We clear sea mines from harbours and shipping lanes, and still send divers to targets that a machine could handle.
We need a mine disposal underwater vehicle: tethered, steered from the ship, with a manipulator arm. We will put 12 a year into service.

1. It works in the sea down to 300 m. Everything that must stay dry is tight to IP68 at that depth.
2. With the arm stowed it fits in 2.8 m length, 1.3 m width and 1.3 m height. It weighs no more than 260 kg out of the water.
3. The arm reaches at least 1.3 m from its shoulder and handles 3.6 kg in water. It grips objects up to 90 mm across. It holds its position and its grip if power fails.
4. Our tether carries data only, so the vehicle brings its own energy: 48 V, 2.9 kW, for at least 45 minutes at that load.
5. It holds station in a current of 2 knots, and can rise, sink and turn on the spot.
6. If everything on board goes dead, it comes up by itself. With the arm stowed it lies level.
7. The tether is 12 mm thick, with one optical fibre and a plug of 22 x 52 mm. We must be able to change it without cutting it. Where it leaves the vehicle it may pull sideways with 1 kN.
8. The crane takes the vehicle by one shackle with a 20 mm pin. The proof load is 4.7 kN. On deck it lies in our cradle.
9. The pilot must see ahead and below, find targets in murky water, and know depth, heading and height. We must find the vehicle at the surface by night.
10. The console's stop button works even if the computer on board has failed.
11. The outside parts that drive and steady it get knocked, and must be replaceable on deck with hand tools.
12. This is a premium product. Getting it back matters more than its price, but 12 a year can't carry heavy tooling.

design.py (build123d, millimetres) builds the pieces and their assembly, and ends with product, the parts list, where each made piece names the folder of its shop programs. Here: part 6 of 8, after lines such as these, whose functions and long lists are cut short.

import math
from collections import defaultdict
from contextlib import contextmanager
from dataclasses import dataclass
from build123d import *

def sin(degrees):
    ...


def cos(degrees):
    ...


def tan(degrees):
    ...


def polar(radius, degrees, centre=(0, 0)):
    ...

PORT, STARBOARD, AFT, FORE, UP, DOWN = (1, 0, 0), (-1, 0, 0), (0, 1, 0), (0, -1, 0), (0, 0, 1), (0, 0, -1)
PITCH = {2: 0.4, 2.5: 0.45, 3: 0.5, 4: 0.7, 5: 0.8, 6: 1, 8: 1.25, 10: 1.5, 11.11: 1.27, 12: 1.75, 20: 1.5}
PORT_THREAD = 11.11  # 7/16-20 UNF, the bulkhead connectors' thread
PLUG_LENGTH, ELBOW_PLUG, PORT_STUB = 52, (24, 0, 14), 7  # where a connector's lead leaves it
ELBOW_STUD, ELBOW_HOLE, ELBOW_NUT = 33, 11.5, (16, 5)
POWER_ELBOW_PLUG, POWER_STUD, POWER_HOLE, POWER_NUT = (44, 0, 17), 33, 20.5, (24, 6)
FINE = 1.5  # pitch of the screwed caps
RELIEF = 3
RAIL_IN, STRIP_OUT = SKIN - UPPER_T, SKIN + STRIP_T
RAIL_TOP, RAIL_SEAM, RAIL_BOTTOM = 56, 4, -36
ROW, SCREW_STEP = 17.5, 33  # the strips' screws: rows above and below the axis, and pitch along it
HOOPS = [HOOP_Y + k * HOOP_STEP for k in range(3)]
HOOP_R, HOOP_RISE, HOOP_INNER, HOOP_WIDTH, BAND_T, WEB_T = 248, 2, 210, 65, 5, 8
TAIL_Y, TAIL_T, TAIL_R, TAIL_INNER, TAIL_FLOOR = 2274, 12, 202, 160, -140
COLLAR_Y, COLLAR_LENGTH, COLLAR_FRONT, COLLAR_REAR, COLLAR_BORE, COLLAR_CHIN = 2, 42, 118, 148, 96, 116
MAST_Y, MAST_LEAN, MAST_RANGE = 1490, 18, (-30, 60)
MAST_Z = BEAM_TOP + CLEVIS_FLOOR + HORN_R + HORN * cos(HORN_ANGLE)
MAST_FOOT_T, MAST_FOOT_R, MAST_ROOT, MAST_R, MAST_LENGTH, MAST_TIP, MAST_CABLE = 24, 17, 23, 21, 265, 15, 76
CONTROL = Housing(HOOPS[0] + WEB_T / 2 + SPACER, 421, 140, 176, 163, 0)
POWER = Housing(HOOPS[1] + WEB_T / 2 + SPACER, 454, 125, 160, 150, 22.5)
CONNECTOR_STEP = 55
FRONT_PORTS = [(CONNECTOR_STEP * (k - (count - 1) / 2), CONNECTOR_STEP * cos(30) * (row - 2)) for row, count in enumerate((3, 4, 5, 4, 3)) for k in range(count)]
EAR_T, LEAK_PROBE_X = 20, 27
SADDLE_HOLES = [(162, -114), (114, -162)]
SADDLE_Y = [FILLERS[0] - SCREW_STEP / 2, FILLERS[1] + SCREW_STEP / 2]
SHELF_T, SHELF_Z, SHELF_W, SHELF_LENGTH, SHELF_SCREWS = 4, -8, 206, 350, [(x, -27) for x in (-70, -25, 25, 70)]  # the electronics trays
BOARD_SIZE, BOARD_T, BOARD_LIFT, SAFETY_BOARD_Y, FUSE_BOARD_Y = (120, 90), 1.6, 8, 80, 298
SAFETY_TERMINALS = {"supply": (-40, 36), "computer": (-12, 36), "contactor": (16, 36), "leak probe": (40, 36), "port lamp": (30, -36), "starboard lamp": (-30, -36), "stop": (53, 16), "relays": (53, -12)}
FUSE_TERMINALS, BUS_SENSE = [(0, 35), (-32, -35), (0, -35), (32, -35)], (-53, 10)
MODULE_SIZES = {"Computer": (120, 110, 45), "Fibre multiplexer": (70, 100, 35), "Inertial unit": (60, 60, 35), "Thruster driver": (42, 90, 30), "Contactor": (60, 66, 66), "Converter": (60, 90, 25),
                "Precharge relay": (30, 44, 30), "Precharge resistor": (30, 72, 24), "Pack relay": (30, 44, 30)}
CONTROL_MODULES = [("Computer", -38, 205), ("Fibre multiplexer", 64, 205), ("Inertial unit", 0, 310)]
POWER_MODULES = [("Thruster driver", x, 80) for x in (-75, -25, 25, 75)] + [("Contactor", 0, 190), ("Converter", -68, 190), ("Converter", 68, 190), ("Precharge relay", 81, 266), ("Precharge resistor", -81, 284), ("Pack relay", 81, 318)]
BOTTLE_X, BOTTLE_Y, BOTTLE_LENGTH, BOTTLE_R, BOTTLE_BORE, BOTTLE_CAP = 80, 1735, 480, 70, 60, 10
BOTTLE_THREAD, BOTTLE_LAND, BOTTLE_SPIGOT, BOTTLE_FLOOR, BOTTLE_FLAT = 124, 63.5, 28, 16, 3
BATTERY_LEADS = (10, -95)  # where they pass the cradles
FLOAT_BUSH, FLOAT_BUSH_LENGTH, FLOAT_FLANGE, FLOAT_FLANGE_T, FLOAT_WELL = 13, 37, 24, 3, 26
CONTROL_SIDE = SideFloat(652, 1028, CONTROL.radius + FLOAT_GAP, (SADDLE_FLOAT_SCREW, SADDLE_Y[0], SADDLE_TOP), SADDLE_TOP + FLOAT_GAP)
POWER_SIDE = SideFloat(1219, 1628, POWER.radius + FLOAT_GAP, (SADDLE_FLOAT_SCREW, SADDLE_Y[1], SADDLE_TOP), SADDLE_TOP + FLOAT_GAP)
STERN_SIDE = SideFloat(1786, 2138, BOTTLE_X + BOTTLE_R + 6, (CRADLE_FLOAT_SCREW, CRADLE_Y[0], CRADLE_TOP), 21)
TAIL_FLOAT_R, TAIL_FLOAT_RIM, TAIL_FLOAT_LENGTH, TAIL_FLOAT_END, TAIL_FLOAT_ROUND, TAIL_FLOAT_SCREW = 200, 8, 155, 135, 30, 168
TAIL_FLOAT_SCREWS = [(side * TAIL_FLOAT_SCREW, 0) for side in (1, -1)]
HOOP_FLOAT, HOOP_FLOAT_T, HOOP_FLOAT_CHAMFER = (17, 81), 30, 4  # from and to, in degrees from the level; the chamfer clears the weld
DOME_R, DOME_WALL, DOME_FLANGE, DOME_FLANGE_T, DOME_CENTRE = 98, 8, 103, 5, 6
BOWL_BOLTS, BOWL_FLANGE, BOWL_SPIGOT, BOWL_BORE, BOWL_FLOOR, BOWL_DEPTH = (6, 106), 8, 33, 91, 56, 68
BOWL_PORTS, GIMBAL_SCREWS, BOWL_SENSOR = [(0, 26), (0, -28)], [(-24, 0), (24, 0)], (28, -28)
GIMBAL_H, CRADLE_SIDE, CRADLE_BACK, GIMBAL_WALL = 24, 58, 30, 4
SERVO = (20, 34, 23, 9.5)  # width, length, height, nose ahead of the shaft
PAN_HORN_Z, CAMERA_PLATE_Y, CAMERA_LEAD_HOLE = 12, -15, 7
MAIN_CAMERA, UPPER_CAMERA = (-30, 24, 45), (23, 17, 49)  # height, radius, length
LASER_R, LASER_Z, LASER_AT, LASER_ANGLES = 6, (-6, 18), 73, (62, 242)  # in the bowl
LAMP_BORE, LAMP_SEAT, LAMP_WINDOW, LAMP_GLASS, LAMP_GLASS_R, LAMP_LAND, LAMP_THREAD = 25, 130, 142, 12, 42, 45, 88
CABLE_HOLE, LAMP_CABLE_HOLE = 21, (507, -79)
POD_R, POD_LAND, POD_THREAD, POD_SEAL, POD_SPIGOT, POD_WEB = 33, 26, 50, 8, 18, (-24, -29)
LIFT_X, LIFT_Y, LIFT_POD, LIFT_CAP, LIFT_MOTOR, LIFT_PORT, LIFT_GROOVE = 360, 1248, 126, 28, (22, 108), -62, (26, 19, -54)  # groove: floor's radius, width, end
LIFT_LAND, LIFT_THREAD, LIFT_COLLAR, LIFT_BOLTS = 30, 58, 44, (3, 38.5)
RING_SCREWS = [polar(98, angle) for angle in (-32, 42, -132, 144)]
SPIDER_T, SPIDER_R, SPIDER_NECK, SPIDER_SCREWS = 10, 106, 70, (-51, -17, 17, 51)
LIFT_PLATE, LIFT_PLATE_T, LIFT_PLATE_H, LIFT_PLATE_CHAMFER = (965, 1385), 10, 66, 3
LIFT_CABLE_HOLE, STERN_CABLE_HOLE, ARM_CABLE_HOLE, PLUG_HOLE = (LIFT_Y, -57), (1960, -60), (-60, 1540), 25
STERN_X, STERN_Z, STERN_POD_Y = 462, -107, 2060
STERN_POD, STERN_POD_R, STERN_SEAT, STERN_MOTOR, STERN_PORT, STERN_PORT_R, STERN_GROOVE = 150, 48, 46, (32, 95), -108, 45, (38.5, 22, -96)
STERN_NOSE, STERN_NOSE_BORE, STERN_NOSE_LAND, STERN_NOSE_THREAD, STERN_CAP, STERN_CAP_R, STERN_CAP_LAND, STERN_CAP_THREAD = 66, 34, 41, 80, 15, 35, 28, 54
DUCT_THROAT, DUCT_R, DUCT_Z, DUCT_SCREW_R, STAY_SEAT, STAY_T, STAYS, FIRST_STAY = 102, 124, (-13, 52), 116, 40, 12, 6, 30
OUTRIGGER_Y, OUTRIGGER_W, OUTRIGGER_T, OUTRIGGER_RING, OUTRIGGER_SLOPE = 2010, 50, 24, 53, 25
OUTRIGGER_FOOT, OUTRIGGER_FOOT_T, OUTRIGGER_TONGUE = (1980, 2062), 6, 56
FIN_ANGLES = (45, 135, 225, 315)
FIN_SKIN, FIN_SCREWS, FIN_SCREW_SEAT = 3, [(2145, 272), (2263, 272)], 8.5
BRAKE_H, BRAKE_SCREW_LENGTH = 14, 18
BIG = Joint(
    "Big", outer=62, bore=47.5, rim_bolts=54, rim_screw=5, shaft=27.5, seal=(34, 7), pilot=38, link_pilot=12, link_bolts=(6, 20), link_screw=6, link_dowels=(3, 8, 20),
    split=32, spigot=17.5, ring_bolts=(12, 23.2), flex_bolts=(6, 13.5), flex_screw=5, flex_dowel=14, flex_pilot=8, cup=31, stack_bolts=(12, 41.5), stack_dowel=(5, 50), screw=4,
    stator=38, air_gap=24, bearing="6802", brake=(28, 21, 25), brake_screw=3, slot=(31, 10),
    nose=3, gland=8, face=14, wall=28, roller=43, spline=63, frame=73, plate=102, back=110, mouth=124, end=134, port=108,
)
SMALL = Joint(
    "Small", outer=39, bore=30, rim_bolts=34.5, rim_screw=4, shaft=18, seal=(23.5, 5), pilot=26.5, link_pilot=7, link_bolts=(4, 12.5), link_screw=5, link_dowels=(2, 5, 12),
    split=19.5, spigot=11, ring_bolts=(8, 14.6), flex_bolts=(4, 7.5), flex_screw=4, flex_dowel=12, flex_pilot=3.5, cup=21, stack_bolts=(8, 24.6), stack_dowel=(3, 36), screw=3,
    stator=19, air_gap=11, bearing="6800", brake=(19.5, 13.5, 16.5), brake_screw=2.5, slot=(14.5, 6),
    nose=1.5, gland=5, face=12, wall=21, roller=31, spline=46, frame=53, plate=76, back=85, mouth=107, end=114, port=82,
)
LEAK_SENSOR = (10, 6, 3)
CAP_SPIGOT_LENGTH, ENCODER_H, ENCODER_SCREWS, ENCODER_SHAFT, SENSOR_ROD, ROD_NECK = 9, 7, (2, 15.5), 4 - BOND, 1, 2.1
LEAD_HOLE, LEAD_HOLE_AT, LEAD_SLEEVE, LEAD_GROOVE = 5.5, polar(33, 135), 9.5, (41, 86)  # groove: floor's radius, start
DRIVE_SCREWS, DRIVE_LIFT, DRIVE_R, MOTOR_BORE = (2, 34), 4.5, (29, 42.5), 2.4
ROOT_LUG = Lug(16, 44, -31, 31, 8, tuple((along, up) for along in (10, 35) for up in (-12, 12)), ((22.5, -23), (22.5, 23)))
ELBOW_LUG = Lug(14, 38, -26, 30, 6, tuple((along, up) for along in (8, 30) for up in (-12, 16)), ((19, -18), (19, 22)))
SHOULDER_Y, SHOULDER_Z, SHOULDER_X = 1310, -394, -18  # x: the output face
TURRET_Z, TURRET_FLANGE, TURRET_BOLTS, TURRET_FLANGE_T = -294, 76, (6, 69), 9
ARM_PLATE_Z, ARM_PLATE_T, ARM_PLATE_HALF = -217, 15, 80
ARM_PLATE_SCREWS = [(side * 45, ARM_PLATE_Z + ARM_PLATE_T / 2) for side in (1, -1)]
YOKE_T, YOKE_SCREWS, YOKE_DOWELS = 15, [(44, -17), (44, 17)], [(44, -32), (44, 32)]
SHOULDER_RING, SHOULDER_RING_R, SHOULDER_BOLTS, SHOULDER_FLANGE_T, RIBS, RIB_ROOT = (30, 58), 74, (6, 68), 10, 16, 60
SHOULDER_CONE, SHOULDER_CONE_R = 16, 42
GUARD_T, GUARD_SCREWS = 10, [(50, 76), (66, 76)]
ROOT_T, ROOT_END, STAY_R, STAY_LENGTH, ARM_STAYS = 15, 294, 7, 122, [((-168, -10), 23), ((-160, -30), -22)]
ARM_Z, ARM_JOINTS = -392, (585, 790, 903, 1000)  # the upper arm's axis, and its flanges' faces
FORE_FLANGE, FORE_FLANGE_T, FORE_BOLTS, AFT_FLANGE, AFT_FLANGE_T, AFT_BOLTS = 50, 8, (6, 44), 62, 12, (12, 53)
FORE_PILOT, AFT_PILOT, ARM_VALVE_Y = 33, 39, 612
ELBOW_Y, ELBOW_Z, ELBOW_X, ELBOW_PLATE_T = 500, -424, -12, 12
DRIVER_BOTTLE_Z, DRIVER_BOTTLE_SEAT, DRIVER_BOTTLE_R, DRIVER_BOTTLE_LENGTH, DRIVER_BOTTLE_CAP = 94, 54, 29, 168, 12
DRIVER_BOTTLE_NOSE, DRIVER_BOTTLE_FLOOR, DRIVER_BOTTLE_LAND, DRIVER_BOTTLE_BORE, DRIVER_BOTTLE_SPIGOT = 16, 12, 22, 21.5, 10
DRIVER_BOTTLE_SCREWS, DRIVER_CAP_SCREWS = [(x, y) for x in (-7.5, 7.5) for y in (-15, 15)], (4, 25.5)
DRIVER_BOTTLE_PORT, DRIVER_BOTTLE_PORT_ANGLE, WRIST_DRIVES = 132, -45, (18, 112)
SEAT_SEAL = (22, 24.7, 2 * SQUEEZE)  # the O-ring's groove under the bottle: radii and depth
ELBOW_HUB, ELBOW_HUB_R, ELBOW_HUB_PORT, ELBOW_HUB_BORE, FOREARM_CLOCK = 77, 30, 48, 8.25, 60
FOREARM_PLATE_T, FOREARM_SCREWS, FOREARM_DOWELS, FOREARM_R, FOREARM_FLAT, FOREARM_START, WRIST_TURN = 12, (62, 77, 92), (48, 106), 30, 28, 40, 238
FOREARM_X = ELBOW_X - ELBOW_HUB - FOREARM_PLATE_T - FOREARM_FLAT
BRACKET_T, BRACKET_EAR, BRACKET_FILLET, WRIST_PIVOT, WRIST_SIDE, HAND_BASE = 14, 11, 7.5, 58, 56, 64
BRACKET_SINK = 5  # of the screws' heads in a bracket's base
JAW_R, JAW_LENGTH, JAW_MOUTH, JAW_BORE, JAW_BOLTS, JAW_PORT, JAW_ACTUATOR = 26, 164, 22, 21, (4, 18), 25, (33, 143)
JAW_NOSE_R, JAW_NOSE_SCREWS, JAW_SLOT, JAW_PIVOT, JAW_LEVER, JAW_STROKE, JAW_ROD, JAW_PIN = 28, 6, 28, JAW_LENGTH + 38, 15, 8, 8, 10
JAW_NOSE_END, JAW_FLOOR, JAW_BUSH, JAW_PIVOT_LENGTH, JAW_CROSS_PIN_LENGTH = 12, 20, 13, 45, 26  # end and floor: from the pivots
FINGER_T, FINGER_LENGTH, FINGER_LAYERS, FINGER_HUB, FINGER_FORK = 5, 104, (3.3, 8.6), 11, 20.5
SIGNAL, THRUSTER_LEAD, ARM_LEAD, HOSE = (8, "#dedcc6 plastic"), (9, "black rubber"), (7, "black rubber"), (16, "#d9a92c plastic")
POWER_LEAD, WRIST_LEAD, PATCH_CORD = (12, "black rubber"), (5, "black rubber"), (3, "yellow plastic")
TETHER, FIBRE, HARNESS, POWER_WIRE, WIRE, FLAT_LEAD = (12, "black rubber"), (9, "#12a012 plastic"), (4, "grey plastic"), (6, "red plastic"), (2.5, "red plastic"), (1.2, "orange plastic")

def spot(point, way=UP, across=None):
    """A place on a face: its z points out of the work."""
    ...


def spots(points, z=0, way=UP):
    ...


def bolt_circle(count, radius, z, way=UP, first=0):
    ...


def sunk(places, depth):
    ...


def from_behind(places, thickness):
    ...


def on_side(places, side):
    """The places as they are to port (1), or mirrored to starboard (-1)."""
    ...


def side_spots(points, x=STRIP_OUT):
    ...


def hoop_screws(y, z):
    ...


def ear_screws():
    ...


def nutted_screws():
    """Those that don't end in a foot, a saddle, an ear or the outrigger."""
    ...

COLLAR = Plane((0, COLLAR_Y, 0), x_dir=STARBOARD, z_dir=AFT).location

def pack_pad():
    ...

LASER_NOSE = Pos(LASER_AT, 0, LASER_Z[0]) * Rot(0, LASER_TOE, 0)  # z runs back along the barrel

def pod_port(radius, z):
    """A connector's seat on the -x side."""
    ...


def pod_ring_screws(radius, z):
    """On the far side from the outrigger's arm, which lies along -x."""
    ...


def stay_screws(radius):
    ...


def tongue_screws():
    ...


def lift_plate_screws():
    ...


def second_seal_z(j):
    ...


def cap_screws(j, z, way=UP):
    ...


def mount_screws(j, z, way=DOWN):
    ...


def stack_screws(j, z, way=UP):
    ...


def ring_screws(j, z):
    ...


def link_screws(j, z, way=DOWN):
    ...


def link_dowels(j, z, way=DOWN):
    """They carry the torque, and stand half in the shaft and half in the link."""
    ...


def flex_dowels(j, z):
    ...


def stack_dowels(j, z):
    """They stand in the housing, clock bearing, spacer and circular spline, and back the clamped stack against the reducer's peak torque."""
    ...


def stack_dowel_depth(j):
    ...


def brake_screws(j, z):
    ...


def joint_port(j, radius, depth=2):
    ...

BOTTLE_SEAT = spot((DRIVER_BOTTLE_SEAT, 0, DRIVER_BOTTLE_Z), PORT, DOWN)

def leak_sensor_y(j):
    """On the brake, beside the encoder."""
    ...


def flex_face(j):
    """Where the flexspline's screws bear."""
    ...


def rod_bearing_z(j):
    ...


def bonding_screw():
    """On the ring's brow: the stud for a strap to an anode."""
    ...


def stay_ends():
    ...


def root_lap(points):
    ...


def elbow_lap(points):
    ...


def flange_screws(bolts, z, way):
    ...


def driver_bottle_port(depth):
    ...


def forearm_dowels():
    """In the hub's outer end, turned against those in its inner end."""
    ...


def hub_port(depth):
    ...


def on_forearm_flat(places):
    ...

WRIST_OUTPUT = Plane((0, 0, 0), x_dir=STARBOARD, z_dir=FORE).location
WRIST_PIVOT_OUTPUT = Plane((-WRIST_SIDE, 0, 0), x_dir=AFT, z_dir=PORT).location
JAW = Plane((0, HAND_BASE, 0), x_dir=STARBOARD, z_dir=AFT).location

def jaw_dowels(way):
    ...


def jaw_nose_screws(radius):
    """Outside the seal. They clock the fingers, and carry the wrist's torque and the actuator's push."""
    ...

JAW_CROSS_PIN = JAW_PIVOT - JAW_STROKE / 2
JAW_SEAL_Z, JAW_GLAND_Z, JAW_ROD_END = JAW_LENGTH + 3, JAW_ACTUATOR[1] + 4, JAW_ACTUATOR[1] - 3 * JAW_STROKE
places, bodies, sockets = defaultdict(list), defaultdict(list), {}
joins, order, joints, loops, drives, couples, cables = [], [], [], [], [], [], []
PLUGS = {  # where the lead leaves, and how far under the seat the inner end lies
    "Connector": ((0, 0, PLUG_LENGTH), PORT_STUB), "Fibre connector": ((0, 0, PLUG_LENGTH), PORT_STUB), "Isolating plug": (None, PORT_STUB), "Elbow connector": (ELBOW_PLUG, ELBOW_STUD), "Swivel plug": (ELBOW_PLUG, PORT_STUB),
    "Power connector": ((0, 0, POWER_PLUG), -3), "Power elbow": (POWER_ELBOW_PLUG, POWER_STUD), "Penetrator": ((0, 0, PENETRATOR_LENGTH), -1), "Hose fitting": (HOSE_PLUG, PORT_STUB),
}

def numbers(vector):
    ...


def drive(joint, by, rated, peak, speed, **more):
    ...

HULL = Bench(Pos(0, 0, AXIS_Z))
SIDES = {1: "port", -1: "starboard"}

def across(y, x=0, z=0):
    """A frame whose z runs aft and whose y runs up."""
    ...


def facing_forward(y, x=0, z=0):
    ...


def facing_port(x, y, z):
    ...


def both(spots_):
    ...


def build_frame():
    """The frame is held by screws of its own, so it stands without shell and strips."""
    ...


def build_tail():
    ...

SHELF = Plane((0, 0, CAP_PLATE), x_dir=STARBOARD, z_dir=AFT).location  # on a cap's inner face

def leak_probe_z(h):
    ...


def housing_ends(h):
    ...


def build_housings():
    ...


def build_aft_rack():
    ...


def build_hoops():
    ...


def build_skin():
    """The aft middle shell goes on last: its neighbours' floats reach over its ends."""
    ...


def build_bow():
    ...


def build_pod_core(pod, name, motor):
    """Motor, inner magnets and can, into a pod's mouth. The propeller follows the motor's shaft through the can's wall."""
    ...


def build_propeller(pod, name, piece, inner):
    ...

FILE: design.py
def build_lift_thruster(side):
    name, turn = f"{SIDES[side]} lift", Rot(0, 0, 90 - 90 * side)
    ring = HULL.at(Pos(side * LIFT_X, LIFT_Y, 0) * turn)
    pod = ring.at(Pos(0, 0, SPIDER_T / 2))
    with HULL.group(f"{name} mount", (side, 0, 0), 60):
        HULL.put(f"Lift plate {SIDES[side]}")
        ring.put("Lift spider", way=PORT, travel=30)
        ring.flush(6, 18, [spot((STRIP_OUT - LIFT_X, y, 0), STARBOARD) for y in SPIDER_SCREWS])
    face, ear, hoop = STRIP_OUT + LIFT_PLATE_T, ear_screws()[:1], hoop_screws(HOOPS[1], ROW) + hoop_screws(HOOPS[1], -ROW)
    HULL.flush(8, 45, on_side(side_spots(hoop, face), side))
    HULL.flush(8, 35, on_side(side_spots([p for p in lift_plate_screws() if p not in ear + hoop], face), side))
    HULL.flush(8, 40, on_side(side_spots(ear, face), side))
    HULL.nuts(8, on_side(from_behind(side_spots([p for p in lift_plate_screws() if p in nutted_screws()], RAIL_IN), 0), side))
    with pod.group(f"{name} pod", DOWN, 100):
        pod.put("Lift pod")
        pod.connect(name, pod_port(POD_R - 2, LIFT_PORT), "Penetrator")
        motor, inner = build_pod_core(pod, name, "Lift motor")
        pod.seal(LIFT_LAND, 2, -LIFT_POD - POD_SEAL / 2, DOWN)
        pod.put("Lift pod cap", spot((0, 0, -LIFT_POD), DOWN), DOWN, 40)
    pod.screws(5, 16, bolt_circle(*LIFT_BOLTS, -SPIDER_T - 6, DOWN))
    for half, piece in ((ring, "Lift fairing"), (ring.at(Rot(180, 0, 0)), "Lower lift fairing")):
        with half.group(f"{SIDES[side]} {piece.lower()}", UP, 180):
            half.pour("Fairing core", half.put(piece))
        half.screws(5, 35, spots(RING_SCREWS, SPIDER_T / 2 + 27))
    build_propeller(pod, name, "Lift propeller", inner)
    drive(f"{name} propeller", motor, 1.6, 3.2, 18000)  # 3000 rpm free; held still in water, 135 N at 1400 rpm


def stern_pod_frame(side):
    """Its -x points along the outrigger to the hull."""
    return HULL.at(Plane((side * STERN_X, STERN_POD_Y, STERN_Z), x_dir=(side * cos(OUTRIGGER_SLOPE), 0, -sin(OUTRIGGER_SLOPE)), z_dir=AFT).location)


def build_stern_thruster(side):
    name, pod, out = f"{SIDES[side]} stern", stern_pod_frame(side), (side, 0, 0)
    HULL.put(f"Outrigger foot {SIDES[side]}", way=out, travel=30)
    HULL.screws(8, 20, on_side(side_spots(hoop_screws(OUTRIGGER_Y, ROW), STRIP_OUT + OUTRIGGER_FOOT_T), side))
    HULL.put("Outrigger", Plane((side * STERN_X, OUTRIGGER_Y, STERN_Z), x_dir=out, z_dir=(0, -side, 0)).location, out, 120)
    HULL.screws(8, 35, [spot((side * RAIL_IN, y, z), (-side, 0, 0)) for y, z in hoop_screws(OUTRIGGER_Y, -ROW)])
    HULL.screws(6, 35, on_side(tongue_screws(), side))
    nose, cap = pod.at(Pos(0, 0, -STERN_POD - STERN_NOSE)), pod.at(Pos(0, 0, -STERN_POD - STERN_NOSE - STERN_CAP))
    with pod.group(f"{name} pod", DOWN, 160):
        pod.put("Stern pod")
        pod.connect(name, pod_port(STERN_PORT_R, STERN_PORT), "Power connector")
        motor, inner = build_pod_core(pod, name, "Stern motor")
        with pod.group(f"{name} nose", DOWN, 40):
            nose.put("Stern pod nose")
            nose.seal(STERN_NOSE_LAND, 2, STERN_NOSE + POD_SEAL / 2)
        with pod.group(f"{name} cap", DOWN, 40):
            cap.put("Stern pod cap")
            cap.seal(STERN_CAP_LAND, 2, STERN_CAP + POD_SEAL / 2)
    pod.flush(4, 12, pod_ring_screws(OUTRIGGER_RING - 0.5, OUTRIGGER_Y - STERN_POD_Y))
    pod.put("Duct stays", travel=120)
    pod.screws(4, 12, stay_screws(STAY_SEAT + 6))
    pod.put("Duct", travel=120)
    pod.round_about("Tapping screw 3.5x16", 24, bolt_circle(STAYS, DUCT_SCREW_R, DUCT_Z[0] - STAY_T + 6, DOWN, FIRST_STAY))
    build_propeller(pod, name, "Stern propeller", inner)
    drive(f"{name} propeller", motor, 4.1, 8.5, 18000)  # 3000 rpm free; held still in water, 285 N at 1350 rpm


def build_fins():
    for angle in FIN_ANGLES:
        fin = HULL.at(Rot(0, 90 - angle, 0))
        if sin(angle) > 0:
            with fin.group(f"fin at {angle}", UP, 130):
                fin.pour("Fin core", fin.put("Fin"))
        else:
            fin.put("Fin", travel=130)
        fin.fit("Cap screw M6x12", on_side(side_spots(FIN_SCREWS, FIN_SCREW_SEAT), 1 if angle in (45, 225) else -1), 40)

def build_joint(b, j, name, moves, housing, ratio, rating, **limits):
    """A joint up to its cap, built from the back of its housing. b.body carries the housing; the output shaft belongs to moves."""
    out, fast, size = b.on(moves), b.on(f"{name} rotor"), j.name
    _, dowel, dowel_length = j.link_dowels
    shell = b.put(housing)
    b.put(f"O-ring {2 * j.shaft - 0.8:g}x2", Pos(0, 0, second_seal_z(j)), DOWN, 30)
    b.dowels(*j.stack_dowel, stack_dowels(j, j.wall), shell, stack_dowel_depth(j))
    with b.group(f"{name} output", UP, j.end + dowel_length):
        shaft = out.put(f"{size} output shaft")
        out.dowels(dowel, dowel_length, link_dowels(j, 0), shaft, dowel_length / 2)
        out.dowels(j.flex_screw, j.flex_dowel, flex_dowels(j, j.roller + 2), shaft, j.flex_dowel - j.screw)
        b.unit([(f"{size} cross roller outer ring", None), (f"{size} cross roller inner ring", moves)], travel=40)
        out.screws(j.screw, {4: 20, 3: 16}[j.screw], ring_screws(j, j.roller))
        cup = out.put(f"{size} flexspline", travel=40)
        out.screws(j.flex_screw, {5: 12, 4: 10}[j.flex_screw], bolt_circle(*j.flex_bolts, flex_face(j)))
        rod = out.put(f"{size} sensor rod", travel=50, glue=shaft)
    b.put(f"{size} shaft seal", way=DOWN, travel=30, press=shell)
    b.put(f"{size} seal ring", way=DOWN, travel=30)
    b.put(f"{size} gear spacer", travel=j.end)
    b.put(f"{size} circular spline", travel=j.end)
    with b.group(f"{name} motor", UP, j.end):
        frame = b.put(f"{size} motor frame")
        coils = b.put(f"{size} stator", travel=40, glue=frame)
        with b.group(f"{name} rotor", UP, 60):
            spindle = fast.put(f"{size} motor shaft")
            magnets = fast.put(f"{size} rotor", travel=60, glue=spindle)
            for z, way in ((j.frame + 2, DOWN), (j.tail, UP)):
                inner, outer = b.bearing(j.bearing, z, fast.body, b.body, way)
                joins.append([inner, spindle, "press"])
        plate = b.put(f"{size} motor plate", travel=40, glue=outer)
        if j is BIG:
            b.put("Lead sleeve", Pos(*LEAD_HOLE_AT, j.back), UP, 20, glue=plate)
        cam = fast.put(f"{size} wave generator", way=DOWN, travel=20, glue=spindle)
    b.screws(j.screw, {4: 90, 3: 70}[j.screw], stack_screws(j, j.back))
    joins.extend([ring, seat, "glue"] for ring, seat in zip(b.bearing("682", rod_bearing_z(j), moves, fast.body), (rod, spindle)))
    brake = "Brake" if j is BIG else "Wrist brake"
    case, brake_disc_ = b.unit([(brake, None), (f"{brake} disc", fast.body)], travel=40)
    joins.append([brake_disc_, spindle, "glue"])
    b.screws(j.brake_screw, BRAKE_SCREW_LENGTH, brake_screws(j, j.encoder))
    b.put("Leak sensor", Pos(0, leak_sensor_y(j), j.encoder), UP, 30, glue=case)
    if j is BIG:
        b.put("Joint drive", Pos(0, 0, j.back), travel=40)
        b.screws(3, 12, bolt_circle(*DRIVE_SCREWS, j.back + DRIVE_LIFT + BOARD_T, UP, 90))
    _, motor_ring, output_ring = b.unit([("Encoder head", None), ("Motor code ring", fast.body), ("Output code ring", moves)], Pos(0, 0, j.encoder), travel=30)
    joins.extend([[motor_ring, spindle, "glue"], [output_ring, rod, "glue"]])
    b.screws(3, 8, bolt_circle(*ENCODER_SCREWS, j.encoder + 3))
    b.hinge(name, moves, **limits)
    b.hinge(fast.body, fast.body, limits.get("axis", UP))
    couples.append({"follows": fast.body, "drive": name, "ratio": -ratio, "between": [cam, cup], "unit": True})
    drive(name, [coils, magnets], *rating, brake=True)


def close_joint(b, j, name, cap, seat, length, port=None):
    """The joint's connector is in, and its wires are plugged on, before the cap shuts them in. port: where the cap itself has the connector."""
    with b.group(f"{name} cap", UP, 40):
        lid = b.put(cap)
        b.seal(j.bore, 2, j.mouth - CAP_SPIGOT_LENGTH / 2 - 0.5, DOWN)
        if port:
            b.swivel(name, port)
    b.screws(j.rim_screw, length, cap_screws(j, seat)[j is BIG :])
    return lid


TURRET = HULL.at(Pos(0, SHOULDER_Y, TURRET_Z))
SHOULDER = HULL.at(facing_port(SHOULDER_X, SHOULDER_Y, SHOULDER_Z), "shoulder")
ELBOW = HULL.at(facing_port(ELBOW_X, ELBOW_Y, ELBOW_Z), "upper arm")
DRIVER_BOTTLE = ELBOW.at(BOTTLE_SEAT)
DRIVER_CAP = DRIVER_BOTTLE.at(Pos(0, 0, DRIVER_BOTTLE_LENGTH + DRIVER_BOTTLE_CAP) * Rot(0, 180, 0))
WRIST = HULL.at(Pos(FOREARM_X, ELBOW_Y + WRIST_TURN, ELBOW_Z), "wrist")
HAND = WRIST.at(Pos(0, WRIST_PIVOT, 0), "hand")


def build_jaw():
    jaw = HAND.at(JAW)
    rod = jaw.on("jaw rod")
    shell = jaw.put("Jaw housing")
    jaw.dowels(5, 12, jaw_dowels(DOWN), shell, 6)
    jaw.swivel("jaw", spot((2 - JAW_R, 0, JAW_PORT), STARBOARD, AFT))
    case, ram = jaw.unit([("Jaw actuator", None), ("Jaw rod", rod.body)])
    joins.append([case, shell, "glue"])
    with jaw.group("jaw nose", UP, 80):
        nose = jaw.put("Jaw nose")
        joins.extend([bush, nose, "press"] for bush in jaw.fit("Pivot bush", both([spot((JAW_SLOT / 2, side * JAW_LEVER, JAW_PIVOT), PORT) for side in SIDES]), 30))
        jaw.seal(JAW_BORE, 2, JAW_GLAND_Z, DOWN)
        jaw.put(f"O-ring {2 * JAW_ROD - 0.8:g}x2", Pos(0, 0, JAW_SEAL_Z), UP, 60)
    jaw.flush(4, 10, jaw_nose_screws(JAW_R - 0.3))
    rod.put(f"Dowel {JAW_PIN}x{JAW_CROSS_PIN_LENGTH}", spot((-JAW_CROSS_PIN_LENGTH / 2, 0, JAW_CROSS_PIN), PORT), PORT, 50, press=ram)
    joints.append({"name": "jaw", "type": "slide", "on": "hand", "moves": rod.body, "at": jaw.point(0, 0, JAW_CROSS_PIN), "axis": jaw.way(UP), "range": [0, JAW_STROKE]})
    drive("jaw", [case, ram], 2700, 3500, 2)
    for side, layer, name in zip((1, -1), FINGER_LAYERS, ("upper fingers", "lower fingers")):
        pivot = jaw.at(Plane((0, side * JAW_LEVER, JAW_PIVOT), x_dir=UP, z_dir=(-side, 0, 0)).location, name)
        fingers = [pivot.put("Finger", Pos(0, 0, k * (layer + FINGER_T / 2)), (JAW_STROKE / 2, JAW_LEVER, 0), 60) for k in (1, -1)]
        pin = pivot.put(f"Dowel {JAW_PIN}x{JAW_PIVOT_LENGTH}", Pos(0, 0, -JAW_PIVOT_LENGTH / 2), UP, 55)
        joins.extend([pin, finger, "press"] for finger in fingers)
        pivot.on("hand").hinge(name, name)
        loops.append({"between": [name, rod.body], "type": "slot", "at": jaw.point(0, 0, JAW_CROSS_PIN), "axis": jaw.way(PORT), "along": pivot.way(Vector(JAW_STROKE / 2, JAW_LEVER).normalized())})


def build_forearm():
    turn, pivot = WRIST.at(WRIST_OUTPUT, "forearm"), HAND.at(WRIST_PIVOT_OUTPUT, "wrist")
    build_joint(turn, SMALL, "wrist turn", "wrist", "Wrist housing", 100, (18, 54, 45), range=[-170, 170])
    turn.swivel("wrist turn", spot((SMALL.outer - 2, 0, SMALL.port), PORT, UP))
    tube = close_joint(turn, SMALL, "wrist turn", "Forearm", SMALL.end, 16)
    turn.dowels(6, 16, on_forearm_flat(FOREARM_DOWELS), tube, 7)
    WRIST.put("Wrist bracket", way=AFT, travel=30)
    turn.on("wrist").screws(5, 18, link_screws(SMALL, BRACKET_SINK - BRACKET_T))
    with WRIST.group("wrist pivot", PORT, 140):
        build_joint(pivot, SMALL, "wrist pivot", "hand", "Wrist housing", 100, (18, 54, 30), range=[-90, 90], after={"elbow": 60})
        close_joint(pivot, SMALL, "wrist pivot", "Wrist cap", SMALL.end, 16, spot((0, 0, SMALL.end), UP, FORE))
        pivot.fit("Port plug", [joint_port(SMALL, SMALL.outer)])
    pivot.flush(4, 20, mount_screws(SMALL, SMALL.face - BRACKET_EAR))
    with HAND.group("hand", STARBOARD, 160):
        build_jaw()
        HAND.put("Hand bracket", way=FORE, travel=30)
        HAND.at(JAW).screws(5, 25, bolt_circle(*JAW_BOLTS, -BRACKET_T, DOWN, 45))
    pivot.on("hand").screws(5, 22, link_screws(SMALL, -BRACKET_T))


def build_upper_arm():
    arm = SHOULDER.on("upper arm")
    fore, middle, aft, root = [HULL.at(across(y, 0, ARM_Z), "upper arm") for y in ARM_JOINTS]
    front = HULL.at(facing_forward(ARM_JOINTS[0], 0, ARM_Z), "upper arm")
    arm.dowels(8, 24, spots(root_lap(ROOT_LUG.dowels)), arm.put("Root plate"), 12)
    for start, angle in ARM_STAYS:
        arm.put("Arm stay", Pos(*start) * Rot(0, 0, angle), UP, 30)
    arm.screws(5, 16, spots(stay_ends(), 6))
    root.put("Root disc", way=STARBOARD, travel=100)
    arm.screws(ROOT_LUG.screw, 30, spots(root_lap(ROOT_LUG.screws), ROOT_LUG.thickness))
    aft.put("Aft spool", way=DOWN, travel=30)
    root.round_about("Cap screw M6x25", 26, flange_screws(AFT_BOLTS, -AFT_FLANGE_T, DOWN))
    middle.put("Middle spool", way=DOWN, travel=30)
    aft.round_about("Cap screw M6x25", 26, flange_screws(AFT_BOLTS, -AFT_FLANGE_T, DOWN))
    fore.put("Fore spool", way=DOWN, travel=30)
    middle.round_about("Cap screw M5x16", 17, flange_screws(FORE_BOLTS, -FORE_FLANGE_T, DOWN))
    with HULL.group("elbow", FORE, 40):
        lap = ELBOW.at(Pos(0, 0, BIG.face - ELBOW_PLATE_T))
        lap.dowels(8, 20, spots(elbow_lap(ELBOW_LUG.dowels), 0, DOWN), ELBOW.put("Elbow plate", Pos(0, 0, BIG.face)), 10)
        front.put("Elbow disc", way=STARBOARD, travel=100)
        lap.screws(ELBOW_LUG.screw, 25, spots(elbow_lap(ELBOW_LUG.screws), -ELBOW_LUG.thickness, DOWN))
    fore.round_about("Cap screw M5x20", 21, flange_screws(FORE_BOLTS, FORE_FLANGE_T, UP))
    fore.fit("Relief valve", [spot((-35.5, 0, ARM_VALVE_Y - ARM_JOINTS[0]), STARBOARD)])


def screw_float(bench, places):
    bench.fit("Float bush", places, TAIL_FLOAT_LENGTH)
    bench.fit("Cap screw M5x50", sunk(places, -FLOAT_BUSH_LENGTH - FLOAT_FLANGE_T), TAIL_FLOAT_LENGTH)


def build_floats():
    """Those outside the shells go on once all the screws inside the rails are tight."""
    for k, y in enumerate(HOOPS, 1):
        for turn in (0, 180 - sum(HOOP_FLOAT)):
            HULL.at(facing_forward(y + WEB_T / 2 + HOOP_FLOAT_T, 0, HOOP_RISE)).put("Hoop float", Rot(0, 0, turn), DOWN, HOOP_FLOAT_T, glue=f"Hoop web-{k}")
    for bay, f in (("Control", CONTROL_SIDE), ("Power", POWER_SIDE), ("Stern", STERN_SIDE)):
        for side, name in SIDES.items():
            HULL.put(f"{bay} side float {name}", travel=120)
            screw_float(HULL, on_side([spot(f.screw)], side))
    tail = HULL.at(across(TAIL_Y + TAIL_T))
    tail.put("Tail float")
    screw_float(tail, spots(TAIL_FLOAT_SCREWS))


def build_turret():
    with HULL.group("turret", UP, 400):
        build_joint(TURRET, BIG, "shoulder turn", "shoulder", "Turret housing", 160, (140, 229, 15), range=[-60, 60])
        HULL.put("Arm plate", travel=80)
        TURRET.screws(6, 20, bolt_circle(*TURRET_BOLTS, ARM_PLATE_Z - TURRET_Z - TURRET_FLANGE_T, DOWN, 30))
        TURRET.connect("shoulder turn", joint_port(BIG, BIG.outer))
        close_joint(TURRET, BIG, "shoulder turn", "Joint cap", BIG.end, 20)
    HULL.screws(8, 25, [spot((x, HOOPS[1] - WEB_T / 2, z), FORE) for x, z in ARM_PLATE_SCREWS])


def build_arm():
    """Stretched out with its payload, the arm asks 127 N m of the shoulder in water; in air it would ask 188, so the computer's deck mode keeps it to the rated 140. The brake holds 208."""
    yoke, ring = TURRET.on("shoulder"), SHOULDER.at(Pos(0, 0, SHOULDER_RING[0] - SHOULDER_X))
    with HULL.group("shoulder yoke", DOWN, 40):
        yoke.put("Shoulder yoke")
        yoke.dowels(8, 20, spots(YOKE_DOWELS, -YOKE_T), ring.put("Shoulder ring", way=FORE, travel=30), 10)
        yoke.screws(8, 30, spots(YOKE_SCREWS))
        ring.put("Hose guard", way=DOWN, travel=30)
        ring.screws(6, 20, spots(GUARD_SCREWS, -GUARD_T, DOWN))
        ring.screws(6, 10, [bonding_screw()])
    yoke.screws(6, 25, link_screws(BIG, -YOKE_T))
    with SHOULDER.group("shoulder", DOWN, 160):
        build_joint(SHOULDER, BIG, "shoulder pivot", "upper arm", "Shoulder housing", 160, (140, 229, 15), range=[0, 100])
    ring.screws(5, 20, bolt_circle(*SHOULDER_BOLTS, -SHOULDER_FLANGE_T, DOWN))
    SHOULDER.swivel("shoulder pivot", spot((RIB_ROOT - 2, 0, BIG.port), PORT, AFT), 12)
    close_joint(SHOULDER, BIG, "shoulder pivot", "Shoulder cap", BIG.mouth + 3, 12)
    SHOULDER.fit("Vent block", [Pos(22, 0, BIG.mouth + SHOULDER_CONE)], 20)
    with SHOULDER.group("upper arm", DOWN, 160):
        build_upper_arm()
    SHOULDER.on("upper arm").screws(6, 25, link_screws(BIG, -ROOT_T))
    with ELBOW.group("elbow drum", UP, 80):
        build_joint(ELBOW, BIG, "elbow", "forearm", "Elbow housing", 160, (140, 229, 20), axis=DOWN, range=[0, 150])
        DRIVER_BOTTLE.put(f"O-ring {2 * SEAT_SEAL[0]}x2", Pos(0, 0, -SEAT_SEAL[2] / 2), UP, 30)
        bottle = DRIVER_BOTTLE.put("Driver bottle", travel=30)
        DRIVER_BOTTLE.fit("Cap screw M5x20", spots(DRIVER_BOTTLE_SCREWS, DRIVER_BOTTLE_FLOOR), DRIVER_BOTTLE_LENGTH)
        DRIVER_BOTTLE.put("Wrist drives", glue=bottle)
        DRIVER_BOTTLE.swivel("driver bottle", driver_bottle_port(2))
        with DRIVER_CAP.group("driver bottle cap", DOWN, 40):
            DRIVER_CAP.put("Driver bottle cap")
            DRIVER_CAP.seal(DRIVER_BOTTLE_LAND, 2, DRIVER_BOTTLE_CAP + DRIVER_BOTTLE_SPIGOT / 2)
            DRIVER_CAP.connect("hose", spot((0, 0, 0), DOWN, AFT), "Hose fitting")
        DRIVER_CAP.screws(3, 20, bolt_circle(*DRIVER_CAP_SCREWS, 0, DOWN, 45))
        close_joint(ELBOW, BIG, "elbow", "Joint cap", BIG.end, 20)
    ELBOW.screws(5, 20, mount_screws(BIG, BIG.face - ELBOW_PLATE_T))
    hub, (_, dowel, dowel_length) = ELBOW.on("forearm"), BIG.link_dowels
    with hub.group("elbow hub", DOWN, 30):
        block = hub.put("Elbow hub")
        hub.dowels(dowel, dowel_length, forearm_dowels(), block, dowel_length / 2)
        hub.connect("elbow hub", hub_port(2), "Hose fitting")
        hub.pour("Hub potting", block)
    with hub.group("forearm", DOWN, 200):
        build_forearm()
        hub.put("Forearm plate", Pos(0, 0, -ELBOW_HUB), UP, 30)
        hub.screws(6, 20, spots([(x, 0) for x in FOREARM_SCREWS], -ELBOW_HUB))
    hub.screws(6, 100, link_screws(BIG, -ELBOW_HUB - FOREARM_PLATE_T))


def build_vehicle():
    build_frame()
    build_housings()
    build_aft_rack()
    build_hoops()
    build_skin()
    build_tail()
    build_bow()
    for side in SIDES:
        build_lift_thruster(side)
        build_stern_thruster(side)
    build_floats()
    build_fins()
    build_arm()
    lay_cables()


# ---------------------------------------------------------------- leads


def via(bench, *points):
    return [(bench.body, Vector(bench.point(*point))) for point in points]


def plugged(name, run):
    """From a connector's tip, and straight on so far."""
    bench, piece = sockets[name]
    x, y, z = PLUGS[piece][0]
    return via(bench, (x, y, z), (x + run, y, z) if x else (x, y, z + run))


def behind(name, *runs):
    """From a connector's inner end, and so far into the housing."""
    bench, piece = sockets[name]
    return via(bench, *[(0, 0, -PLUGS[piece][1] - run) for run in (0, *runs)])


def lead(kind, corners):
    """Runs from corner to corner, round bends with a radius of seven diameters."""
    runs = [b[1] - a[1] for a, b in zip(corners, corners[1:])]
    ways = [run.normalized() for run in runs]
    turns = [0] + [tan(a.get_angle(b) / 2) for a, b in zip(ways, ways[1:])] + [0]
    room = [0.98 * run.length / max(a + b, 0.001) for run, a, b in zip(runs, turns, turns[1:])]
    through = [(*corners[0], ways[0])]
    for k, (body, corner) in enumerate(corners[1:-1], 1):
        back = turns[k] * min(room[k - 1], room[k], 7 * kind[0])
        through += [(body, corner - ways[k - 1] * back, ways[k - 1]), (body, corner + ways[k] * back, ways[k])]
    through.append((*corners[-1], ways[-1]))
    apart = [a for a, b in zip(through, through[1:] + [None]) if not b or (a[1] - b[1]).length > 0.25 * kind[0] or a is through[0]]
    cables.append({"d": kind[0], "finish": kind[1], "through": [[body, numbers(point), numbers(way)] for body, point, way in apart]})


def between(kind, start, *corners, end):
    """From one connector to another; each is (name, straight run)."""
    lead(kind, plugged(*start) + [corner for group in corners for corner in group] + plugged(*end)[::-1])


def hull(*points, side=1):
    return via(HULL, *[(side * x, y, z) for x, y, z in points])


def front_port(column, row):
    """Counted in half steps to port of the cap's middle, and in rows up."""
    return "Front", min(range(len(FRONT_PORTS)), key=lambda k: math.dist(FRONT_PORTS[k], (-column * CONNECTOR_STEP / 2, row * CONNECTOR_STEP * cos(30))))


BOW_LEADS = {"sonar": (0, 2), "beacon": (-1, 1), "floor camera": (2, 2), "starboard lamp": (-3, 1), "port lamp": (4, 0), "cameras": (-4, 0), "gimbal": (-2, 0), "altimeter": (0, 0)}


def lay_bow_leads():
    port = lambda name, run: (front_port(*BOW_LEADS[name]), run)
    between(SIGNAL, port("sonar", 27), hull((6, 522, -16)), end=("sonar", 62))
    between(SIGNAL, port("beacon", 40), hull((-12, 455, -46), (0, 410, -28)), end=("beacon", 45))
    between(SIGNAL, port("floor camera", 28), hull((32, 505, -40), (30, 445, -20), (32, 350, 112)), end=("floor camera", 62))
    between(SIGNAL, port("altimeter", 36), end=("altimeter", 51))
    between(SIGNAL, port("cameras", 40), hull((-100, 380, -30), (-88, 250, 5), (-25, 235, 18)), end=("cameras", 35))
    between(SIGNAL, port("gimbal", 30), hull((-84, 490, -44), (-92, 380, -48), (-84, 240, -25), (-15, 222, -22)), end=("gimbal", 30))
    y, z = LAMP_CABLE_HOLE
    for side, name in SIDES.items():
        between(SIGNAL, port(f"{name} lamp", 30), hull((115, y, z), (RAIL_IN, y, z), (STRIP_OUT + 13, y, z), side=side), end=(f"{name} lamp", 25))
        lead(HARNESS, behind(f"{name} lamp", LAMP_SEAT - ELBOW_STUD))
    centre = HULL.at(Pos(0, DOME_CENTRE, 0))
    tilt, pan = centre.on("camera tilt"), centre.on("camera pan")
    for (z, *_), up in ((UPPER_CAMERA, 1), (MAIN_CAMERA, -1)):
        lead(WIRE, behind("cameras", 22) + via(centre, (-6, 48, 60 * up)) + via(pan, (0, 10, 58 * up), (0, 2, z), (0, CAMERA_PLATE_Y - GIMBAL_WALL, z)))
    bowl, (x, y), z = HULL.at(COLLAR * Pos(0, 0, COLLAR_LENGTH)), BOWL_SENSOR, BOWL_FLOOR - LEAK_SENSOR[2] / 2
    lead(FLAT_LEAD, behind("gimbal", 13) + via(bowl, (x - 16, y, z - 6), (x - 12, y, z), (x - LEAK_SENSOR[0] / 2, y, z)))
    for name, angle in zip(("cameras", "gimbal"), LASER_ANGLES):
        lead(FLAT_LEAD, behind(name, 13) + via(bowl.at(Rot(0, 0, angle) * LASER_NOSE), *[(0, 0, LASER_Z[1] - LASER_Z[0] + run) for run in (5, 0)]))
    lead(WIRE, behind("gimbal", 30) + via(centre, (70, 15, -28), (70, 15, -SERVO[0] / 2)))
    lead(WIRE, behind("gimbal", 22) + via(centre, (0, 45, -62)) + via(tilt, (24, 22, -45), (24, 17, 0), (SERVO[0] / 2, 17, 0)))


def lay_pod_wires(kind, name, seat, port, motor, spread):
    """The three phases, each with its share of the Hall wires, run along the groove and turn into the motor's rear end."""
    bench, piece = sockets[name]
    pod, (radius, length), d = bench.at(pod_port(seat, port).inverse()), motor, kind[0]
    start, groove, rear = PLUGS[piece][1] - seat, -radius - 0.6 * d, POD_WEB[1] - length
    for y in (-spread, 0, spread):
        turn = [(groove, y, rear - 3.2 * d), (groove + 6.4 * d, y, rear - 3.2 * d), (groove + 6.4 * d, y, rear)]
        lead(kind, via(pod, (start, y, port + d / 2), (groove, y, port + d / 2), *turn))


def lay_hull_leads():
    """The runs fore and aft pass the middle frame and the saddle's upper holes, two a side, one above the other."""
    cap_y, (x, z) = POWER.y + POWER.length + ELBOW_PLUG[2], SADDLE_HOLES[0]

    def forward(side, dx, dz):
        return hull((x + dx, SADDLE_Y[1] + 70, z + dz), (x + dx, SADDLE_Y[1] - 70, z + dz), (x + dx - 5, HOOPS[1] + 60, z + dz + 14), (x + dx - 5, HOOPS[1] - 40, z + dz + 14), side=side)

    def over_the_flange(x):
        return hull((x, HOOPS[1] + 130, RAIL_TOP + 6), (x, HOOPS[1] + 45, RAIL_TOP + 6), (x, HOOPS[1] - 50, -20), side=-1)

    for side, name in SIDES.items():
        between(THRUSTER_LEAD, (("Power", f"{name} lift"), 36), hull((x + 8, cap_y + 44, z + 3), (x + 8, SADDLE_Y[1] - 60, z + 3), side=side), end=(f"{name} lift", 134))
        y, low = STERN_CABLE_HOLE
        between(POWER_LEAD, (("Power", f"{name} stern"), 42), hull((100, HOOPS[2] + 20, -100), (184, 1860, -80), (184, y, low), (RAIL_IN, y, low), (285, y, low), side=side), end=(f"{name} stern", 45))
        gap, low = BATTERY_LEADS
        run = math.hypot(BOTTLE_X - gap, low) - POWER_ELBOW_PLUG[0]
        between(POWER_LEAD, (("Power", f"{name} battery"), 40), hull((gap, 1800, low), side=side), end=(f"{name} battery", run))
        lead(POWER_WIRE, behind(f"{name} battery", BOTTLE_CAP + BOTTLE_SPIGOT + pack_pad() - POWER_STUD))
        lay_pod_wires(WIRE, f"{name} lift", POD_R - 2, LIFT_PORT, LIFT_MOTOR, 1.5)
        lay_pod_wires(HARNESS, f"{name} stern", STERN_PORT_R, STERN_PORT, STERN_MOTOR, 4.2)
    between(SIGNAL, (("Power", "link"), 58), hull((182, cap_y + 30, 109), (182, cap_y + 20, z - 6)), forward(1, -3, -8), end=(("Control", "link"), 75))
    between(SIGNAL, ("transponder", 22), hull((165, 1800, 66), (170, 1700, 66), (x - 6, 1700, z + 5)), forward(1, -6, 5), end=(("Control", "transponder"), 90))
    between(SIGNAL, ("antenna", 40), hull((-40, 1775, 108), (-60, 1725, 108), (-150, 1690, 70), (-x + 6, 1696, z + 5)), forward(-1, -6, 5), end=(("Control", "antenna"), 75))
    between(SIGNAL, ("compass", 40), hull((-150, 1344, 70)), over_the_flange(178), end=(("Control", "compass"), 45))
    between(SIGNAL, ("depth sensor", 50), hull((-150, 1440, 66)), over_the_flange(189), end=(("Control", "depth sensor"), 62))
    mast = HULL.at(Pos(0, MAST_Y, MAST_Z) * Rot(-MAST_LEAN, 0, 0), "mast")
    lead(TETHER, via(mast, (0, 0, MAST_LENGTH + 200), (0, 0, MAST_CABLE + 60)))
    loop = hull((0, 1622, 280), (0, 1712, 328), (0, 1778, 300), (0, 1778, 80), (-70, 1740, 86), (-168, 1705, 85), (-x + 3, 1700, z - 8))
    lead(FIBRE, via(mast, (0, 0, MAST_CABLE + 60), (0, 0, MAST_CABLE - 4), (0, 50, MAST_CABLE - 14)) + loop + forward(-1, -3, -8) + plugged(("Control", "fibre"), 32)[::-1])


SUPPLY_X = 39  # where the supply rises to a ring drive
WRIST_LEAD_STEP = 5.2  # side by side in the elbow hub's resin

def lay_arm_leads():
    (x, z), (hole_x, hole_y) = SADDLE_HOLES[1], ARM_CABLE_HOLE
    shoulder, arm, forearm, wrist, hand = (HULL.on(body) for body in ("shoulder", "upper arm", "forearm", "wrist", "hand"))
    between(ARM_LEAD, (("Power", "shoulder turn"), 122), hull((x, 1560, z), (x, SADDLE_Y[1] - 45, z)), end=("shoulder turn", 30))
    slack = lambda dx: hull((hole_x + dx, hole_y, -175), (hole_x + dx, hole_y, -290), (-150 + dx, 1470, -345))
    between(ARM_LEAD, (("Power", "shoulder pivot"), 127), slack(5), via(shoulder, (-40, 1420, -292), (45, 1400, -292)), end=("shoulder pivot", 72))
    between(ARM_LEAD, (("Power", "driver bottle"), 58), hull((-195, 1668, 109), (-200, 1668, -40), (-160, 1660, -150)), slack(-5), via(shoulder, (-85, 1385, -345), (-115, SHOULDER_Y + 10, SHOULDER_Z)),
            via(arm, (-68, 1255, -382), (-55, 1160, -345), (-55, 1040, -330), (-58, 870, -335), (-60, 752, -400), (-25, 745, -455)), end=("driver bottle", 32))
    between(HOSE, ("hose", 66), via(arm, (42, 620, -333), (-60, 545, -326)), end=("elbow hub", 86))
    drives_end = WRIST_DRIVES[1]
    for first in (0, 120, 240):  # the hose's cores, in three bundles: their coils let the cap stand 50 mm off while they are plugged on
        coil = [(*polar(r, first + 45 * k), drives_end + 48 - 2.3 * k) for k, r in enumerate([7, 11] + [14] * 15)]
        lead(WIRE, behind("hose", 7) + via(DRIVER_BOTTLE, *coil, *[(*polar(14, first + 55), drives_end + z) for z in (9, 0)]))
    lead(HARNESS, behind("driver bottle", 15) + via(DRIVER_BOTTLE, (*polar(5, DRIVER_BOTTLE_PORT_ANGLE), drives_end)))
    lay_wrist_leads(forearm, wrist, hand)
    for b, name in ((TURRET, "shoulder turn"), (SHOULDER, "shoulder pivot")):
        lay_big_joint_leads(b, behind(name) + via(b, (SUPPLY_X, 0, BIG.port)))
    groove = LEAD_GROOVE[0] + 2
    lay_big_joint_leads(ELBOW, via(DRIVER_BOTTLE, (0, 0, WRIST_DRIVES[0])) + via(ELBOW, (groove, 0, DRIVER_BOTTLE_Z), (groove, 0, BIG.plate + 3), (SUPPLY_X, 0, BIG.back + 2)))
    turn, pivot, j = WRIST.at(WRIST_OUTPUT, "forearm"), HAND.at(WRIST_PIVOT_OUTPUT, "wrist"), SMALL
    lay_small_joint_leads(turn, lambda y, z: [(j.bore, y, z + 2)] if z < j.port else [(24, y, j.port + 1), (j.bore, y, j.port + 1)])
    lay_small_joint_leads(pivot, lambda y, z: [(24, y, j.mouth - 3.8), (0, y, j.mouth - 3.8), (0, y, j.mouth)])


def lay_wrist_leads(forearm, wrist, hand):
    """Three leads leave the resin in the elbow hub. Two of them coil loosely round the wrist, and wind up or unwind as it turns."""

    def beside(bench, *points):
        return via(bench, *[(FOREARM_X + x, ELBOW_Y + WRIST_TURN + y, ELBOW_Z + z) for x, y, z in points])

    def from_the_hub(z):
        return beside(forearm, (FOREARM_FLAT + FOREARM_PLATE_T - 3, -WRIST_TURN, z), (-51, -WRIST_TURN, z))

    def coil(shift, z):
        turns = [(x, shift - 62 + 2 * k, height) for k in range(18) for x, height in [polar(57, 150 - 30 * k)]]
        return from_the_hub(z) + beside(forearm, (-58, -148, 14 + shift), (-62, shift - 80, 20), *turns[:9]) + beside(wrist, *turns[9:])

    lead(WRIST_LEAD, from_the_hub(-WRIST_LEAD_STEP) + plugged("wrist turn", 30)[::-1])
    lead(WRIST_LEAD, coil(0, 0) + beside(wrist, (69, 10, -50)) + plugged("wrist pivot", 22)[::-1])
    lead(WRIST_LEAD, coil(6, WRIST_LEAD_STEP) + beside(wrist, (45, 15, -52), (20, 90, -55)) + beside(hand, (-40, 125, -50), (-48, 172, 30)) + plugged("jaw", 26)[::-1])
    lead(WIRE, behind("jaw", 12) + via(HAND.at(JAW), (-5, 0, JAW_ACTUATOR[0])))


def lay_big_joint_leads(b, supply):
    """Supply, motor, brake, encoder and leak sensor all end on the ring drive."""
    j = BIG
    board = j.back + DRIVE_LIFT + BOARD_T
    lead(WIRE, supply + via(b, (SUPPLY_X, 0, board)))
    lead(WIRE, via(b, (*LEAD_HOLE_AT, j.plate - 2), (*LEAD_HOLE_AT, board - BOARD_T)))
    for radius, z, angle in ((j.brake[0], j.encoder - 0.2, 115), (12, j.encoder + 5, 150)):
        lead(FLAT_LEAD, via(b, (*polar(radius, angle), z), (*polar(33, angle), z), (*polar(33, angle), board)))
    y, z = leak_sensor_y(j), j.encoder + LEAK_SENSOR[2] / 2
    lead(FLAT_LEAD, via(b, (LEAK_SENSOR[0] / 2, y, z), (11, y, z), (11, y - 7, z), (11, y - 7, board)))


def lay_small_joint_leads(b, way_out):
    """From motor, brake, encoder and leak sensor to the joint's connector."""
    j = SMALL
    case, low = j.brake[0], j.plate + 2
    for y, z, start in ((0, low, [(16.5, 0, j.plate - 2), (16.5, 0, low)]), (-1.5, j.encoder - 3, [(case, -1.5, j.encoder - 3)]), (1.5, j.encoder + 1.5, [(case, 1.5, j.encoder + 1.5)])):
        lead(FLAT_LEAD, via(b, *start, (24, y, z), *way_out(y, z)))
    y, z = leak_sensor_y(j), j.encoder + LEAK_SENSOR[2] / 2
    lead(FLAT_LEAD, via(b, (LEAK_SENSOR[0] / 2, y, z), (17, y, z), (24, -1.5, z), *way_out(-1.5, z)))


def lay_harnesses():
    """Inside the housings, each connector's wires rise over the tray and drop into their unit's terminals."""

    def terminal(modules, k, shift=0):
        name, x, y = modules[k]
        _, length, height = MODULE_SIZES[name]
        return x + shift, y + (length / 2 - 7) * (1 if modules is POWER_MODULES else -1), SHELF_Z + height

    def on_board(board_y, x, y):
        return x, y + board_y, SHELF_Z + BOARD_LIFT + BOARD_T + 1

    def safety(plug_):
        return on_board(SAFETY_BOARD_Y, *SAFETY_TERMINALS[plug_])

    def wire(kind, tray, start, end, height):
        outside_ = start in sockets
        rise = behind(start, {"Power elbow": 20, "Elbow connector": 14}.get(sockets[start][1], 32)) if outside_ else via(tray, start, (*start[:2], height))
        x, y, _ = (tray.frame.inverse() * Pos(rise[1][1])).position
        over = via(tray, (0.75 * x, y + math.copysign(26, SHELF_LENGTH / 2 - y), height)) if outside_ else []
        lead(kind, rise + over + via(tray, (*end[:2], height), end))

    def from_probe(tray, h):
        x, z, side = -LEAK_PROBE_X, leak_probe_z(h), -SHELF_W / 2 - 5
        return via(tray, (x, 4, z), (x, 14, z), (side + 16, 14, -58), (side, 14, -22), (side, 14, 20))

    control, power = housing_ends(CONTROL)[0].at(SHELF), housing_ends(POWER)[1].at(SHELF)
    for k, (name, port) in enumerate(BOW_LEADS.items()):
        end = terminal(CONTROL_MODULES, 1, 6 * k - 24) if "camera" in name else safety(name) if "lamp" in name else terminal(CONTROL_MODULES, 0, 10 * k - 40)
        wire(HARNESS, control, front_port(*port), end, 72 + 2 * k)
        if "lamp" not in name:
            wire(WIRE, control, front_port(*port), safety("supply"), 62 + k)
    for k, name in enumerate(("antenna", "compass", "depth sensor", "transponder")):
        wire(HARNESS, control, ("Control", name), terminal(CONTROL_MODULES, 0, 10 * k - 25), 62)
        wire(WIRE, control, ("Control", name), safety("supply"), 70)
    wire(PATCH_CORD, control, ("Control", "fibre"), terminal(CONTROL_MODULES, 1, 24), 58)
    link = "Control", "link"
    for plug_, height in (("supply", 66), ("contactor", 61), ("leak probe", 57), ("relays", 64)):
        wire(HARNESS if plug_ == "supply" else WIRE, control, link, safety(plug_), height)
    wire(WIRE, control, link, terminal(CONTROL_MODULES, 0, 25), 53)
    lead(WIRE, from_probe(control, CONTROL) + via(control, (*safety("leak probe")[:2], 40), safety("leak probe")))
    for start, end in ((terminal(CONTROL_MODULES, 2), terminal(CONTROL_MODULES, 0, 45)), (terminal(CONTROL_MODULES, 1, 10), terminal(CONTROL_MODULES, 0, -48)), (safety("computer"), terminal(CONTROL_MODULES, 0, 35)), (safety("stop"), terminal(CONTROL_MODULES, 1, -28))):
        wire(HARNESS, control, start, end, 56)
    link = "Power", "link"
    lead(WIRE, from_probe(power, POWER) + behind(link, 22)[::-1])
    wire(WIRE, power, link, terminal(POWER_MODULES, 4, 13), 82)
    relay, resistor, pack_relay = 7, 8, 9
    wire(WIRE, power, terminal(POWER_MODULES, 4, 20), terminal(POWER_MODULES, relay, -7), 72)
    wire(WIRE, power, terminal(POWER_MODULES, relay), terminal(POWER_MODULES, resistor, 5), 60)
    wire(WIRE, power, terminal(POWER_MODULES, resistor, -5), terminal(POWER_MODULES, 4, -6), 70)
    for end in (terminal(POWER_MODULES, relay, 7), terminal(POWER_MODULES, pack_relay, 7), on_board(FUSE_BOARD_Y, *BUS_SENSE)):
        wire(WIRE, power, link, end, 64)
    wire(HARNESS, power, ("Power", "isolator"), terminal(POWER_MODULES, pack_relay), 66)
    for k, name in enumerate(("port lift", "port stern", "starboard stern", "starboard lift")):
        wire(POWER_WIRE, power, ("Power", name), terminal(POWER_MODULES, k, -8), 62)
        wire(POWER_WIRE, power, terminal(POWER_MODULES, 4, 6 * k - 9), terminal(POWER_MODULES, k, 8), 80)
        wire(WIRE, power, link, terminal(POWER_MODULES, k), 50 + 3 * k)
    for side, k in ((1, 5), (-1, 6)):
        battery = "Power", f"{SIDES[side]} battery"
        wire(POWER_WIRE, power, battery, terminal(POWER_MODULES, 4, -side * 17), 86)
        lead(HARNESS, behind(("Power", "isolator"), 42) + behind(battery, 16)[::-1])
        wire(WIRE, power, battery, terminal(POWER_MODULES, pack_relay, -7), 66)
        lead(WIRE, behind(link, 14) + behind(battery, 14)[::-1])
        wire(HARNESS, power, terminal(POWER_MODULES, 4, -side * 22), terminal(POWER_MODULES, k, side * 10), 74)
        wire(HARNESS, power, link, terminal(POWER_MODULES, k), 76)
    wire(POWER_WIRE, power, terminal(POWER_MODULES, 4), on_board(FUSE_BOARD_Y, *FUSE_TERMINALS[0]), 92)
    for name, place in zip(("shoulder turn", "shoulder pivot", "driver bottle"), FUSE_TERMINALS[1:]):
        wire(HARNESS, power, ("Power", name), on_board(FUSE_BOARD_Y, *place), 70)
        wire(WIRE, power, ("Power", name), terminal(POWER_MODULES, 1, 13), 46)


def lay_cables():
    lay_bow_leads()
    lay_hull_leads()
    lay_arm_leads()
    lay_harnesses()


# ---------------------------------------------------------------- materials, finishes and bought parts

BAR, SHEET, STAINLESS, NYLON, ACETAL = "aluminium 6061-T6", "aluminium 5052-H32", "stainless steel 316", "PA12", "acetal (POM)"
STEEL_BLUE, GREY, LIGHT_GREY, CREAM, GOLD, OLIVE, LAVENDER = "#5c8ca3 paint", "#77776f paint", "#98a0a2 paint", "#d9d8c0 paint", "#8f7420 paint", "#858208 paint", "#aaa7cf paint"
SLATE, PURPLE, NAVY, BLUE, YELLOW, SAGE = "#48465a paint", "#5e5a84 paint", "#272257 paint", "#0b63cc paint", "#d4a72c paint", "#66705f paint"


def female(size, spots_, depth, pitch=None):
    return [{"male": False, "d": size, "pitch": pitch or PITCH[size], "from": numbers(p.position), "to": numbers((p * Pos(0, 0, -depth)).position)} for p in spots_]


def thread(male, size, z0, z1, pitch=FINE):
    return [{"male": male, "d": size, "pitch": pitch, "from": [0, 0, z0], "to": [0, 0, z1]}]


def spigot_thread(size, z, way=1, seal=POD_SEAL, length=POD_SPIGOT):
    return thread(True, size, z + way * (seal + RELIEF), z + way * length)


def mouth_thread(size, z, way=1, seal=POD_SEAL, length=POD_SPIGOT + 1):
    return thread(False, size, z + way * (seal + 2), z + way * length)


def socket(*spots_):
    return female(PORT_THREAD, spots_, 10)


def plug(length):
    return thread(True, PORT_THREAD, 0, -length, PITCH[PORT_THREAD])


BOTTLE_TUBE = BOTTLE_LENGTH - 2 * BOTTLE_CAP
